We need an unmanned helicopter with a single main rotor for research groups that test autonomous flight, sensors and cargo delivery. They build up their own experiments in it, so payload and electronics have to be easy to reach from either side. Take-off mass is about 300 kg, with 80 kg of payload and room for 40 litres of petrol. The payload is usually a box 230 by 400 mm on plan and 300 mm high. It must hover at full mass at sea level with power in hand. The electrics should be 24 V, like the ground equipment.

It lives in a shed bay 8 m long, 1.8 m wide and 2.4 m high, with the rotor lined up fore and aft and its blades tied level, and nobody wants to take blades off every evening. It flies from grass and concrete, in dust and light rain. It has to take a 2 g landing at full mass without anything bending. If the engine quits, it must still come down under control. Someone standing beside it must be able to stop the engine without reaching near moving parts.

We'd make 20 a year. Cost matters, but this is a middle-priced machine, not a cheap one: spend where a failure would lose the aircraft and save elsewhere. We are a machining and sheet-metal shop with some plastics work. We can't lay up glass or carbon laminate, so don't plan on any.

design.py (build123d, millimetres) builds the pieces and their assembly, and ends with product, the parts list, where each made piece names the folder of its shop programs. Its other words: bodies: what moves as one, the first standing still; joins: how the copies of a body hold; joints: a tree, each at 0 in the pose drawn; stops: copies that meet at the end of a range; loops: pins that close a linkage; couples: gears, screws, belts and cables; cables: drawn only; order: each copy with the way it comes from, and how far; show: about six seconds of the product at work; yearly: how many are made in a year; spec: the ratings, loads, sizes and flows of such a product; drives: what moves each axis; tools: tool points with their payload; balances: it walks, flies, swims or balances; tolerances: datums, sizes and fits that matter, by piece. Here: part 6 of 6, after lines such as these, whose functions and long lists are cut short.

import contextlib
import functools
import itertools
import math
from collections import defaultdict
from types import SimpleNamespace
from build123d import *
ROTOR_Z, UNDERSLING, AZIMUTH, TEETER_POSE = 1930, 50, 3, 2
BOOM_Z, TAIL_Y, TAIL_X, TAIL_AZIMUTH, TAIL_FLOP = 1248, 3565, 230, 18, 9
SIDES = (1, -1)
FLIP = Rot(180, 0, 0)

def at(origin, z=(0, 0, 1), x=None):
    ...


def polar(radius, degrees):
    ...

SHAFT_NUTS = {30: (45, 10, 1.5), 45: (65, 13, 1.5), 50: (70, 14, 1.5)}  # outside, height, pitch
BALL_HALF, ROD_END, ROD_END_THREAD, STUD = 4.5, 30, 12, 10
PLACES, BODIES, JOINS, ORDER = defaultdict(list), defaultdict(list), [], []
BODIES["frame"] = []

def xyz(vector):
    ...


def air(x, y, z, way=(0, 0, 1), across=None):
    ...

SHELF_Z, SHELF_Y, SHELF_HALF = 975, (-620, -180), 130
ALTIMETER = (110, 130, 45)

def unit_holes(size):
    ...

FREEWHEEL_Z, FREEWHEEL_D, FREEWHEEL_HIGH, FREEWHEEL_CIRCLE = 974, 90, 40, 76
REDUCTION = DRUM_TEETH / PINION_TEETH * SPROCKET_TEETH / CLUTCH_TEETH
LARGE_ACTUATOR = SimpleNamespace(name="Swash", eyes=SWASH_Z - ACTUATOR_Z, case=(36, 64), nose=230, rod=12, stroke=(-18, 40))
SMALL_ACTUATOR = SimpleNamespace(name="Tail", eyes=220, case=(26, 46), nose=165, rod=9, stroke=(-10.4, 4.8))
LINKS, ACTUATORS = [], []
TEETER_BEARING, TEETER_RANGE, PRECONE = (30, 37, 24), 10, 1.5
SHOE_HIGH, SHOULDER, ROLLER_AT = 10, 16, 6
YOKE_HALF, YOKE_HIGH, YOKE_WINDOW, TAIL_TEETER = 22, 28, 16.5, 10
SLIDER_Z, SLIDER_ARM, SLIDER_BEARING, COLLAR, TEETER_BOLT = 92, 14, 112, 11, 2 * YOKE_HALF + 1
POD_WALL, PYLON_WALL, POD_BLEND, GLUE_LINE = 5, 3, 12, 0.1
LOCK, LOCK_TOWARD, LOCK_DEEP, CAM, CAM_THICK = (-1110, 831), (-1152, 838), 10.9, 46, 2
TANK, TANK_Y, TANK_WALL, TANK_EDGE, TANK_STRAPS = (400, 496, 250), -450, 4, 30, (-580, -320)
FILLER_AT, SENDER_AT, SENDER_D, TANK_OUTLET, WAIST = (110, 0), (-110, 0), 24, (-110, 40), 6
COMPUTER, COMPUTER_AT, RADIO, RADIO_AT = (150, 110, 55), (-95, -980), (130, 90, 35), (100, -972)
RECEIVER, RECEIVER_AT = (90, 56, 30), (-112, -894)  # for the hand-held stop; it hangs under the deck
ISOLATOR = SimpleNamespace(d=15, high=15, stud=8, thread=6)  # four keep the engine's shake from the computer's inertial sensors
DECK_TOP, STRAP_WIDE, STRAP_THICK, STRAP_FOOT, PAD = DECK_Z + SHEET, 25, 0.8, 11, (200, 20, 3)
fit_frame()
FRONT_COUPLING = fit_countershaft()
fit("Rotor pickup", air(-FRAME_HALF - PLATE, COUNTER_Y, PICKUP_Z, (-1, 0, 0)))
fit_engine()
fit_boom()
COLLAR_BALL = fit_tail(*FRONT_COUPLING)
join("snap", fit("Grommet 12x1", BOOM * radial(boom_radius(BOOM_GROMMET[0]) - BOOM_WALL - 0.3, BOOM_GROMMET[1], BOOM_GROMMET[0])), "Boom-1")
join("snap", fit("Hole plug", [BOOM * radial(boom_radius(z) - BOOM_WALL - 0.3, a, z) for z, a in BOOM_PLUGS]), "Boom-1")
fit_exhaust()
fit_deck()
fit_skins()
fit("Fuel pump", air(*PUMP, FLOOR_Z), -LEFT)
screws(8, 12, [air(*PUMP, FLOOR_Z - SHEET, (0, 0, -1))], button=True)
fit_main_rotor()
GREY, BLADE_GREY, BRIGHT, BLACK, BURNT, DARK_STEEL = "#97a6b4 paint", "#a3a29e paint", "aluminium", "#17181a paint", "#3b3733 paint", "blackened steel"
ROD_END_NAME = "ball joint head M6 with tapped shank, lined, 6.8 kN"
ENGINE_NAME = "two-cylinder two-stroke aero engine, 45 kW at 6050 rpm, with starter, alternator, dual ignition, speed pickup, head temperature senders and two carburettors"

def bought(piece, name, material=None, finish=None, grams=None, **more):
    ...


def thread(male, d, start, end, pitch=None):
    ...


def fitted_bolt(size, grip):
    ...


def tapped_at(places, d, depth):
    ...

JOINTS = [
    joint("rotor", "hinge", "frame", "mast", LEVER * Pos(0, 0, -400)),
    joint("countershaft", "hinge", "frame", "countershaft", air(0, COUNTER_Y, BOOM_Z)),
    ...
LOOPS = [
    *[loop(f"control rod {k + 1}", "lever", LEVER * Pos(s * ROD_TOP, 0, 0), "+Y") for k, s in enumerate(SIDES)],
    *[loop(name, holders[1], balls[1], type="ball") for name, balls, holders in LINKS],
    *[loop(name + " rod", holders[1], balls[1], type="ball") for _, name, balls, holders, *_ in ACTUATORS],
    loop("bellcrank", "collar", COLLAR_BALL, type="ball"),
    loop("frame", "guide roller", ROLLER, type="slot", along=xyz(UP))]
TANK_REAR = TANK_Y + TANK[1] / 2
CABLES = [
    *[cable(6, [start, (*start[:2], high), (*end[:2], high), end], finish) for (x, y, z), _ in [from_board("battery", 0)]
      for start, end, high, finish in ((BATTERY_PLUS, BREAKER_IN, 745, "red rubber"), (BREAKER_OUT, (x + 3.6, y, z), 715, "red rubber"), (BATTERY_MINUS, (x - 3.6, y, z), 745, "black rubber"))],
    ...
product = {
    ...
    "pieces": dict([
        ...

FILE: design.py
        fitted_bolt(10, 37),
        fitted_bolt(10, 49),
        fitted_bolt(6, 20),
        fitted_bolt(6, 28),
        fitted_bolt(6, 64),
        fitted_bolt(8, 100),
        bought("Flight computer", "flight computer with inertial and air data sensors, 24 V 15 W", "aluminium", BLACK, 1100, threads=tapped_at([at((x, y, 0), (0, 0, -1)) for x, y in unit_holes(COMPUTER)], 4, 9)),
        bought("Freewheel inner", "sprag freewheel with ball bearings, 30 x 90 x 40, 400 N m", "steel", "steel", 380),
        bought("Freewheel outer", "sprag freewheel with ball bearings, 30 x 90 x 40, 400 N m", "steel", "steel", 1150, threads=tapped_at([Pos(*polar(FREEWHEEL_CIRCLE / 2, 60 * k), FREEWHEEL_HIGH) for k in range(6)], 6, 14)),
        bought("Fuel pump", "fuel pump with filter and positive shut-off, 24 V 1.5 A", "aluminium", BLACK, 620, threads=tapped_at([FLIP], 8, 12)),
        bought("Gimbal bush", "wrapped bush 8 x 10 x 6, PTFE lined", "bronze", "bronze", 1.2),
        bought("Gimbal pin", "hardened dowel pin ISO8734 8 x 14", "steel", "steel", 5.5),
        bought("Grease nipple", "grease nipple DIN 71412 A, M6", "steel", "zinc steel", 3, threads=[thread(True, 6, (0, 0, 0), (0, 0, -5.5))]),
        bought("Grommet 12x1", "rubber grommet for a hole of 12", "rubber", "black rubber", 1),
        bought("Grommet 26x2", "rubber grommet for a hole of 26", "rubber", "black rubber", 4),
        bought("Grommet 26x3", "rubber grommet for a hole of 26", "rubber", "black rubber", 4),
        bought("Ground feeler", "sealed limit switch with sprung lever, 24 V 1 A", "zinc", GREY, 20),
        bought("Ground switch", "sealed limit switch with sprung lever, 24 V 1 A", "zinc", GREY, 70),
        bought("Guard plug", "ribbed round tube plug 16", "LDPE", "black plastic", 1.5),
        bought("Hatch seal left", "self-adhesive EPDM foam tape 12 x 1.5", "foam", "black rubber", 9),
        bought("Hatch seal right", "self-adhesive EPDM foam tape 12 x 1.5", "foam", "black rubber", 9),
        bought("Hole plug", "blind rubber grommet for a hole of 12", "rubber", "black rubber", 1.5),
        bought("Isolator", "silicone vibration mount 15 x 15, stud M4 x 8 and tapped end M4, 9 N/mm", "silicone", "black rubber", 7,
               threads=[thread(True, 4, (0, 0, ISOLATOR.high), (0, 0, ISOLATOR.high + ISOLATOR.stud)), *tapped_at([FLIP], 4, ISOLATOR.thread)]),
        bought("Jack screw", "ISO4017 M6x40"),
        bought("Key 16x10x63", "feather key 16 x 10 x 63, round ends", "steel", "steel", 75),
        bought("Key 6x6x22", "feather key 6 x 6 x 22, round ends", "steel", "steel", 6),
        bought("Key 6x6x32", "feather key 6 x 6 x 32, round ends", "steel", "steel", 9),
        bought("Key 8x7x32", "feather key 8 x 7 x 32, round ends", "steel", "steel", 13),
        bought("Key 8x7x50", "feather key 8 x 7 x 50, round ends", "steel", "steel", 21),
        bought("Level glass", "oil level sight plug M10 with sealing collar", "brass", "brass", 9, threads=[thread(True, 10, (0, 0, 0), (0, 0, -8))]),
        bought("Level sender", "resistive fuel level sender 235 in an NBR bung 24", "rubber NBR", "black rubber", 110),
        bought("Lock barrel", "cam lock 16 x 9, quarter turn", "zinc", "chrome", 13, threads=[thread(True, 16, (0, 0, 0), (0, 0, 0.2 - LOCK_DEEP), 1)]),
        bought("Lock nut M10", "ISO7040 M10"),
        bought("Lock nut M5", "ISO7040 M5"),
        bought("Lock nut M6", "ISO7040 M6"),
        bought("Lock nut M8", "ISO7040 M8"),
        bought("Lock plug", "cam lock 16 x 9, quarter turn", "zinc", DARK_STEEL, 8, threads=tapped_at([Pos(0, 0, -LOCK_DEEP - CAM_THICK + 0.2) * FLIP], 4, 6.8)),
        bought("Lock ring nut", "panel nut M16 x 1", "steel", "zinc steel", 3, threads=[thread(False, 16, (0, 0, 0), (0, 0, 3), 1)]),
        bought("Lower belt", "timing belt HTD 800-8M-50, carbon cord", "rubber", "black rubber", 200, flexible=True),
        bought("Main needle bearing", "drawn cup needle bearing HK3020", "steel", "steel", 39),
        bought("Main sealed bearing", "drawn cup needle bearing HK3022-RS", "steel", "steel", 41),
        bought("Main thrust race", "cylindrical roller thrust bearing 81206", "steel", "steel", 80),
        bought("Main thrust washer", "cylindrical roller thrust bearing 81206", "steel", "steel", 45),
        bought("Master breaker", "ignition-protected thermal circuit breaker with hand switch, 48 V 30 A", "PA6", "black plastic", 140),
        bought("Nose insert", "knurled flanged insert M5 for plastics", "brass", "brass", 3, threads=[thread(False, 5, (0, 0, 0.5 - POD_WALL), (0, 0, 3))]),
        bought("O-ring 25", "ORING 25x1.5"),
        bought("O-ring 49", "ORING 49x1.5"),
        bought("O-ring 54", "ORING 54x1.5"),
        bought("O-ring 65", "ORING 65x1.5"),
        bought("Pivot bush", "wrapped bush 6 x 8 x 10, PTFE lined", "bronze", "bronze", 1.6),
        bought("Pivot screw", "socket shoulder screw 8 x 16, M6", "steel", DARK_STEEL, 14, threads=[thread(True, 6, (0, 0, -SHOULDER), (0, 0, -SHOULDER - 11))]),
        bought("Pivot washer", "PTFE washer 8.2 x 16 x 1", "PTFE", "white plastic", 0.3),
        bought("Plain bush", "wrapped bush 8 x 10 x 10", "bronze", "bronze", 2),
        bought("Radio altimeter", "radio altimeter 12 V 6 W", "aluminium", BLACK, 700, threads=tapped_at([at((x, y, 0), (0, 0, -1)) for x, y in unit_holes(ALTIMETER)], 4, 9)),
        bought("Radio modem", "radio modem 12 V 10 W", "aluminium", BRIGHT, 450, threads=tapped_at([at((x, y, 0), (0, 0, -1)) for x, y in unit_holes(RADIO)], 4, 9)),
        bought("Rod antenna", "rod antenna with M10 stud", "ABS", "black plastic", 60, threads=[thread(True, 10, (0, 0, 0), (0, 0, -16))]),
        bought("Rod end", ROD_END_NAME, "steel", "zinc steel", 19.6, threads=[thread(False, 6, (0, 0, -ROD_END), (0, 0, ROD_END_THREAD - ROD_END))]),
        bought("Rod end ball", ROD_END_NAME, "steel", "chrome", 5.4),
        bought("Rotor pickup", "magnetic speed pickup M8, 12 V", "stainless steel", "stainless steel", 25, threads=[thread(True, 8, (0, 0, 0), (0, 0, -30))]),
        bought("Satellite antenna", "satellite antenna, 84 across", "ABS", "white plastic", 130),
        bought("Sealing cap", "sealing end cap 35 x 7, NBR", "rubber", "black rubber", 9),
        bought("Shaft nut M30", "self-locking shaft nut M30 x 1.5", "steel", "zinc steel", 52, threads=[thread(False, 30, (0, 0, 0), (0, 0, SHAFT_NUTS[30][1]), SHAFT_NUTS[30][2])]),
        bought("Shaft nut M45", "self-locking shaft nut M45 x 1.5", "steel", "zinc steel", 150, threads=[thread(False, 45, (0, 0, 0), (0, 0, SHAFT_NUTS[45][1]), SHAFT_NUTS[45][2])]),
        bought("Shaft nut M50", "self-locking shaft nut M50 x 1.5", "steel", "zinc steel", 180, threads=[thread(False, 50, (0, 0, 0), (0, 0, SHAFT_NUTS[50][1]), SHAFT_NUTS[50][2])]),
        bought("Shaft seal 20x35", "rotary shaft seal 20 x 35 x 7, type A, NBR", "rubber", "black rubber", 10),
        bought("Shaft seal 25x40", "rotary shaft seal 25 x 40 x 7, type A, NBR", "rubber", "black rubber", 12),
        bought("Shaft support", "sealed ball bearing in rubber sleeves, 20 x 52", "rubber", "black rubber", 85),
        bought("Shaft support ring", "sealed ball bearing in rubber sleeves, 20 x 52", "rubber", "black rubber", 42),
        bought("Skid plug", "ribbed round tube plug 35", "LDPE", "black plastic", 9),
        bought("Slot grommet", "rubber edge grommet for a slot of 80 x 44", "rubber", "black rubber", 5),
        bought("Split pin 2.5x20", "split pin ISO1234 2.5 x 20", "steel", "zinc steel", 0.8, set=True),
        bought("Split pin 5x40", "split pin ISO1234 5 x 40", "steel", "zinc steel", 6.5, set=True),
        bought("Splitter gear", "mitre gear, module 3, 20 teeth, bore 25, hardened", "steel", DARK_STEEL, 330),
        bought("Spring pin 5x18", "slotted spring pin ISO 8752 5 x 18, heavy duty", "spring steel", DARK_STEEL, 1.7),
        bought("Spring pin 5x32", "slotted spring pin ISO 8752 5 x 32, heavy duty", "spring steel", DARK_STEEL, 3),
        bought("Spring pin 6x32", "slotted spring pin ISO 8752 6 x 32, heavy duty", "spring steel", DARK_STEEL, 4.2),
        bought("Spring pin 6x40", "slotted spring pin ISO 8752 6 x 40, heavy duty", "spring steel", DARK_STEEL, 5.3),
        bought("Spring pin 8x40", "slotted spring pin ISO 8752 8 x 40, heavy duty", "spring steel", DARK_STEEL, 9),
        bought("Spring pin 10x60", "slotted spring pin ISO 8752 10 x 60, heavy duty", "spring steel", DARK_STEEL, 22),
        bought("Starter breaker", "ignition-protected thermal circuit breaker with hand switch, 48 V 100 A", "PA6", "black plastic", 140),
        bought("Stop button", "latching mushroom stop button for a hole of 22", "PA6", "red plastic", 28, threads=[thread(True, 22, (0, 0, -0.5), (0, 0, -13), 1.5)]),
        bought("Stop contacts", "contact block 1 NC, 2 NO with fixing ring M22", "PA6", "grey plastic", 32, threads=[thread(False, 22, (0, 0, 0), (0, 0, -13), 1.5)]),
        bought("Stop receiver", "hand-held radio stop, range 50 m, with receiver 24 V 0.05 A, built-in antenna", "ABS", "black plastic", 150, threads=tapped_at([at((x, y, 0), (0, 0, -1)) for x, y in unit_holes(RECEIVER)], 4, 9)),
        bought("Strap pad", "self-adhesive rubber strip 20 x 3, NBR", "rubber NBR", "black rubber", 15),
        bought("Stud M6x95", "ROD M6x95"),
        bought("Stud M6x20", "ROD M6x20"),
        bought("Stud M6x35", "ROD M6x35"),
        bought("Swash actuator", "brushless linear servo actuator 24 V, 1000 N, 80 mm/s, stroke 58, 4 A, with position sensor", "aluminium", BLACK, 1050, threads=[thread(True, 6, (0, 0, ROD_END - STUD), (0, 0, ROD_END))]),
        bought("Swash actuator rod", "brushless linear servo actuator 24 V, 1000 N, 80 mm/s, stroke 58, 4 A, with position sensor", "steel", "chrome", 130, threads=[thread(True, 6, (0, 0, LARGE_ACTUATOR.eyes - ROD_END), (0, 0, LARGE_ACTUATOR.eyes - ROD_END + STUD))]),
        bought("Tail actuator", "brushless linear servo actuator 24 V, 700 N, 25 mm/s, stroke 15, 1.5 A, with position sensor", "aluminium", BLACK, 420, threads=[thread(True, 6, (0, 0, ROD_END - STUD), (0, 0, ROD_END))]),
        bought("Tail actuator rod", "brushless linear servo actuator 24 V, 700 N, 25 mm/s, stroke 15, 1.5 A, with position sensor", "steel", "chrome", 50, threads=[thread(True, 6, (0, 0, SMALL_ACTUATOR.eyes - ROD_END), (0, 0, SMALL_ACTUATOR.eyes - ROD_END + STUD))]),
        bought("Tail gear", "mitre gear, module 2.5, 20 teeth, bore 20, hardened", "steel", DARK_STEEL, 190),
        bought("Tail needle bearing", "drawn cup needle bearing HK1512", "steel", "steel", 11),
        bought("Tail sealed bearing", "drawn cup needle bearing HK1514-RS", "steel", "steel", 12),
        bought("Tail thrust race", "cylindrical roller thrust bearing 81102", "steel", "steel", 15),
        bought("Tail thrust washer", "cylindrical roller thrust bearing 81102", "steel", "steel", 9),
        bought("Tank outlet", "spin-weld tank outlet 12 with hose tail 8", "HDPE", "#e8e4d8 plastic", 3),
        bought("Teeter bearing", "drawn cup needle bearing HK3024-2RS", "steel", "steel", 44),
        bought("Teeter bolt", "socket shoulder screw 8 x 45, M6", "steel", DARK_STEEL, 25, threads=[thread(True, 6, (0, 0, -TEETER_BOLT), (0, 0, -TEETER_BOLT - 11))]),
        bought("Teeter washer", "bronze thrust washer 32 x 48 x 1", "bronze", "bronze", 8),
        bought("Thin nut M6", "ISO4035 M6"),
        bought("Throttle output", "brushless rotary servo 24 V, 4 N m, 1 A, with position sensor", "steel", "steel", 40),
        bought("Throttle servo", "brushless rotary servo 24 V, 4 N m, 1 A, with position sensor", "aluminium", BLACK, 230),
        bought("Throttle shaft", ENGINE_NAME, "brass", "brass", 100),
        bought("Upper belt", "timing belt HTD 1280-8M, carbon cord, slit 62 wide", "rubber", "black rubber", 390, flexible=True),
        bought("Washer M10", "ISO7089 M10"),
        bought("Washer M4", "large washer ISO7093 M4, 12 x 1", "steel", "zinc steel", 0.8),
        bought("Washer M5", "large washer ISO7093 M5, 15 x 1", "steel", "zinc steel", 1.2),
        bought("Washer M6", "ISO7089 M6"),
        bought("Washer M8", "ISO7089 M8"),
    ]),
    "bodies": dict(BODIES),
    "joins": JOINS,
    "joints": JOINTS,
    "loops": LOOPS,
    # The boom's dowel holes are drilled and reamed through plates and ring at a trial fit, and a piloted reamer eases those in the plates; the three stay a set
    "tolerances": {"together": [["Root ring", "Side plate"]]},
    "stops": [{"joint": "teeter", "at": -TEETER_RANGE - TEETER_POSE, "between": ["Pitch block-1", "Teeter stop-1"]},
              {"joint": "teeter", "at": TEETER_RANGE - TEETER_POSE, "between": ["Pitch block-2", "Teeter stop-1"]},
              *[{"joint": "tail teeter", "at": s * TAIL_TEETER - TAIL_FLOP, "between": ["Tail yoke-1", "Tail bumper-1"]} for s in SIDES]],
    "couples": [{"follows": "countershaft", "drive": "rotor", "between": ["Pinion-1", "Drum-1"], "belt": "Upper belt-1"},
                {"follows": "crankshaft", "drive": "countershaft", "between": ["Clutch drum-1", "Sprocket-1"], "belt": "Lower belt-1"},
                {"follows": "tail shaft", "drive": "countershaft", "ratio": 1, "between": ["Splitter gear-2", "Splitter gear-1"]},
                {"follows": "tail rotor", "drive": "tail shaft", "ratio": 1, "between": ["Tail gear-1", "Tail gear-2"]}],
    "drives": [{"joint": "rotor", "by": ["Engine-1", "Crankshaft-1"], "rated": round(0.95 * 71 * REDUCTION), "peak": round(0.95 * 76 * REDUCTION), "speed": round(6050 * 6 / REDUCTION)},
               {"joint": "throttle", "by": ["Throttle servo-1", "Throttle output-1"], "rated": 4, "peak": 6, "speed": 160},
               *[{"joint": name, "by": [case, rod], "rated": 1000 if a is LARGE_ACTUATOR else 700, "peak": 1500 if a is LARGE_ACTUATOR else 1000, "speed": 80 if a is LARGE_ACTUATOR else 25}
                 for a, name, _, _, case, rod in ACTUATORS]],
    "tools": [{"on": "Cargo shelf-1", "at": xyz(air(0, sum(SHELF_Y) / 2 - 40, SHELF_Z + 120).position), "payload_kg": 80}],
    "balances": True,
    "cables": CABLES,
    "order": ORDER,
    "show": [{"move": {"throttle": 70, "rotor": 180, "tail teeter": -TAIL_FLOP}, "seconds": 1.5},
             {"move": {"rotor": 540, "swash actuator 1": 22, "swash actuator 2": 22, "swash actuator 3": 22, "tail actuator": -7}, "seconds": 1.5, "steady": True},
             {"move": {"rotor": 900, "swash actuator 1": 33, "swash actuator 2": 8, "swash actuator 3": 8, "tail actuator": 3}, "seconds": 1.5, "steady": True},
             {"move": {"rotor": 1080, "throttle": 0, "swash actuator 1": 0, "swash actuator 2": 0, "swash actuator 3": 0, "tail actuator": 0, "tail teeter": 0}, "seconds": 1.5}],
    "spec": {"grams": 185000, "volts": 24,
             "flows": [{"of": "petrol", "bar": 0.1, "bore": 5, "in": xyz(air(FILLER_AT[0], TANK_Y, DECK_TOP + TANK[2] - 25).position),
                        "out": xyz(air(TANK_OUTLET[0], TANK_REAR + 20, DECK_TOP + TANK_OUTLET[1]).position)}]},
}
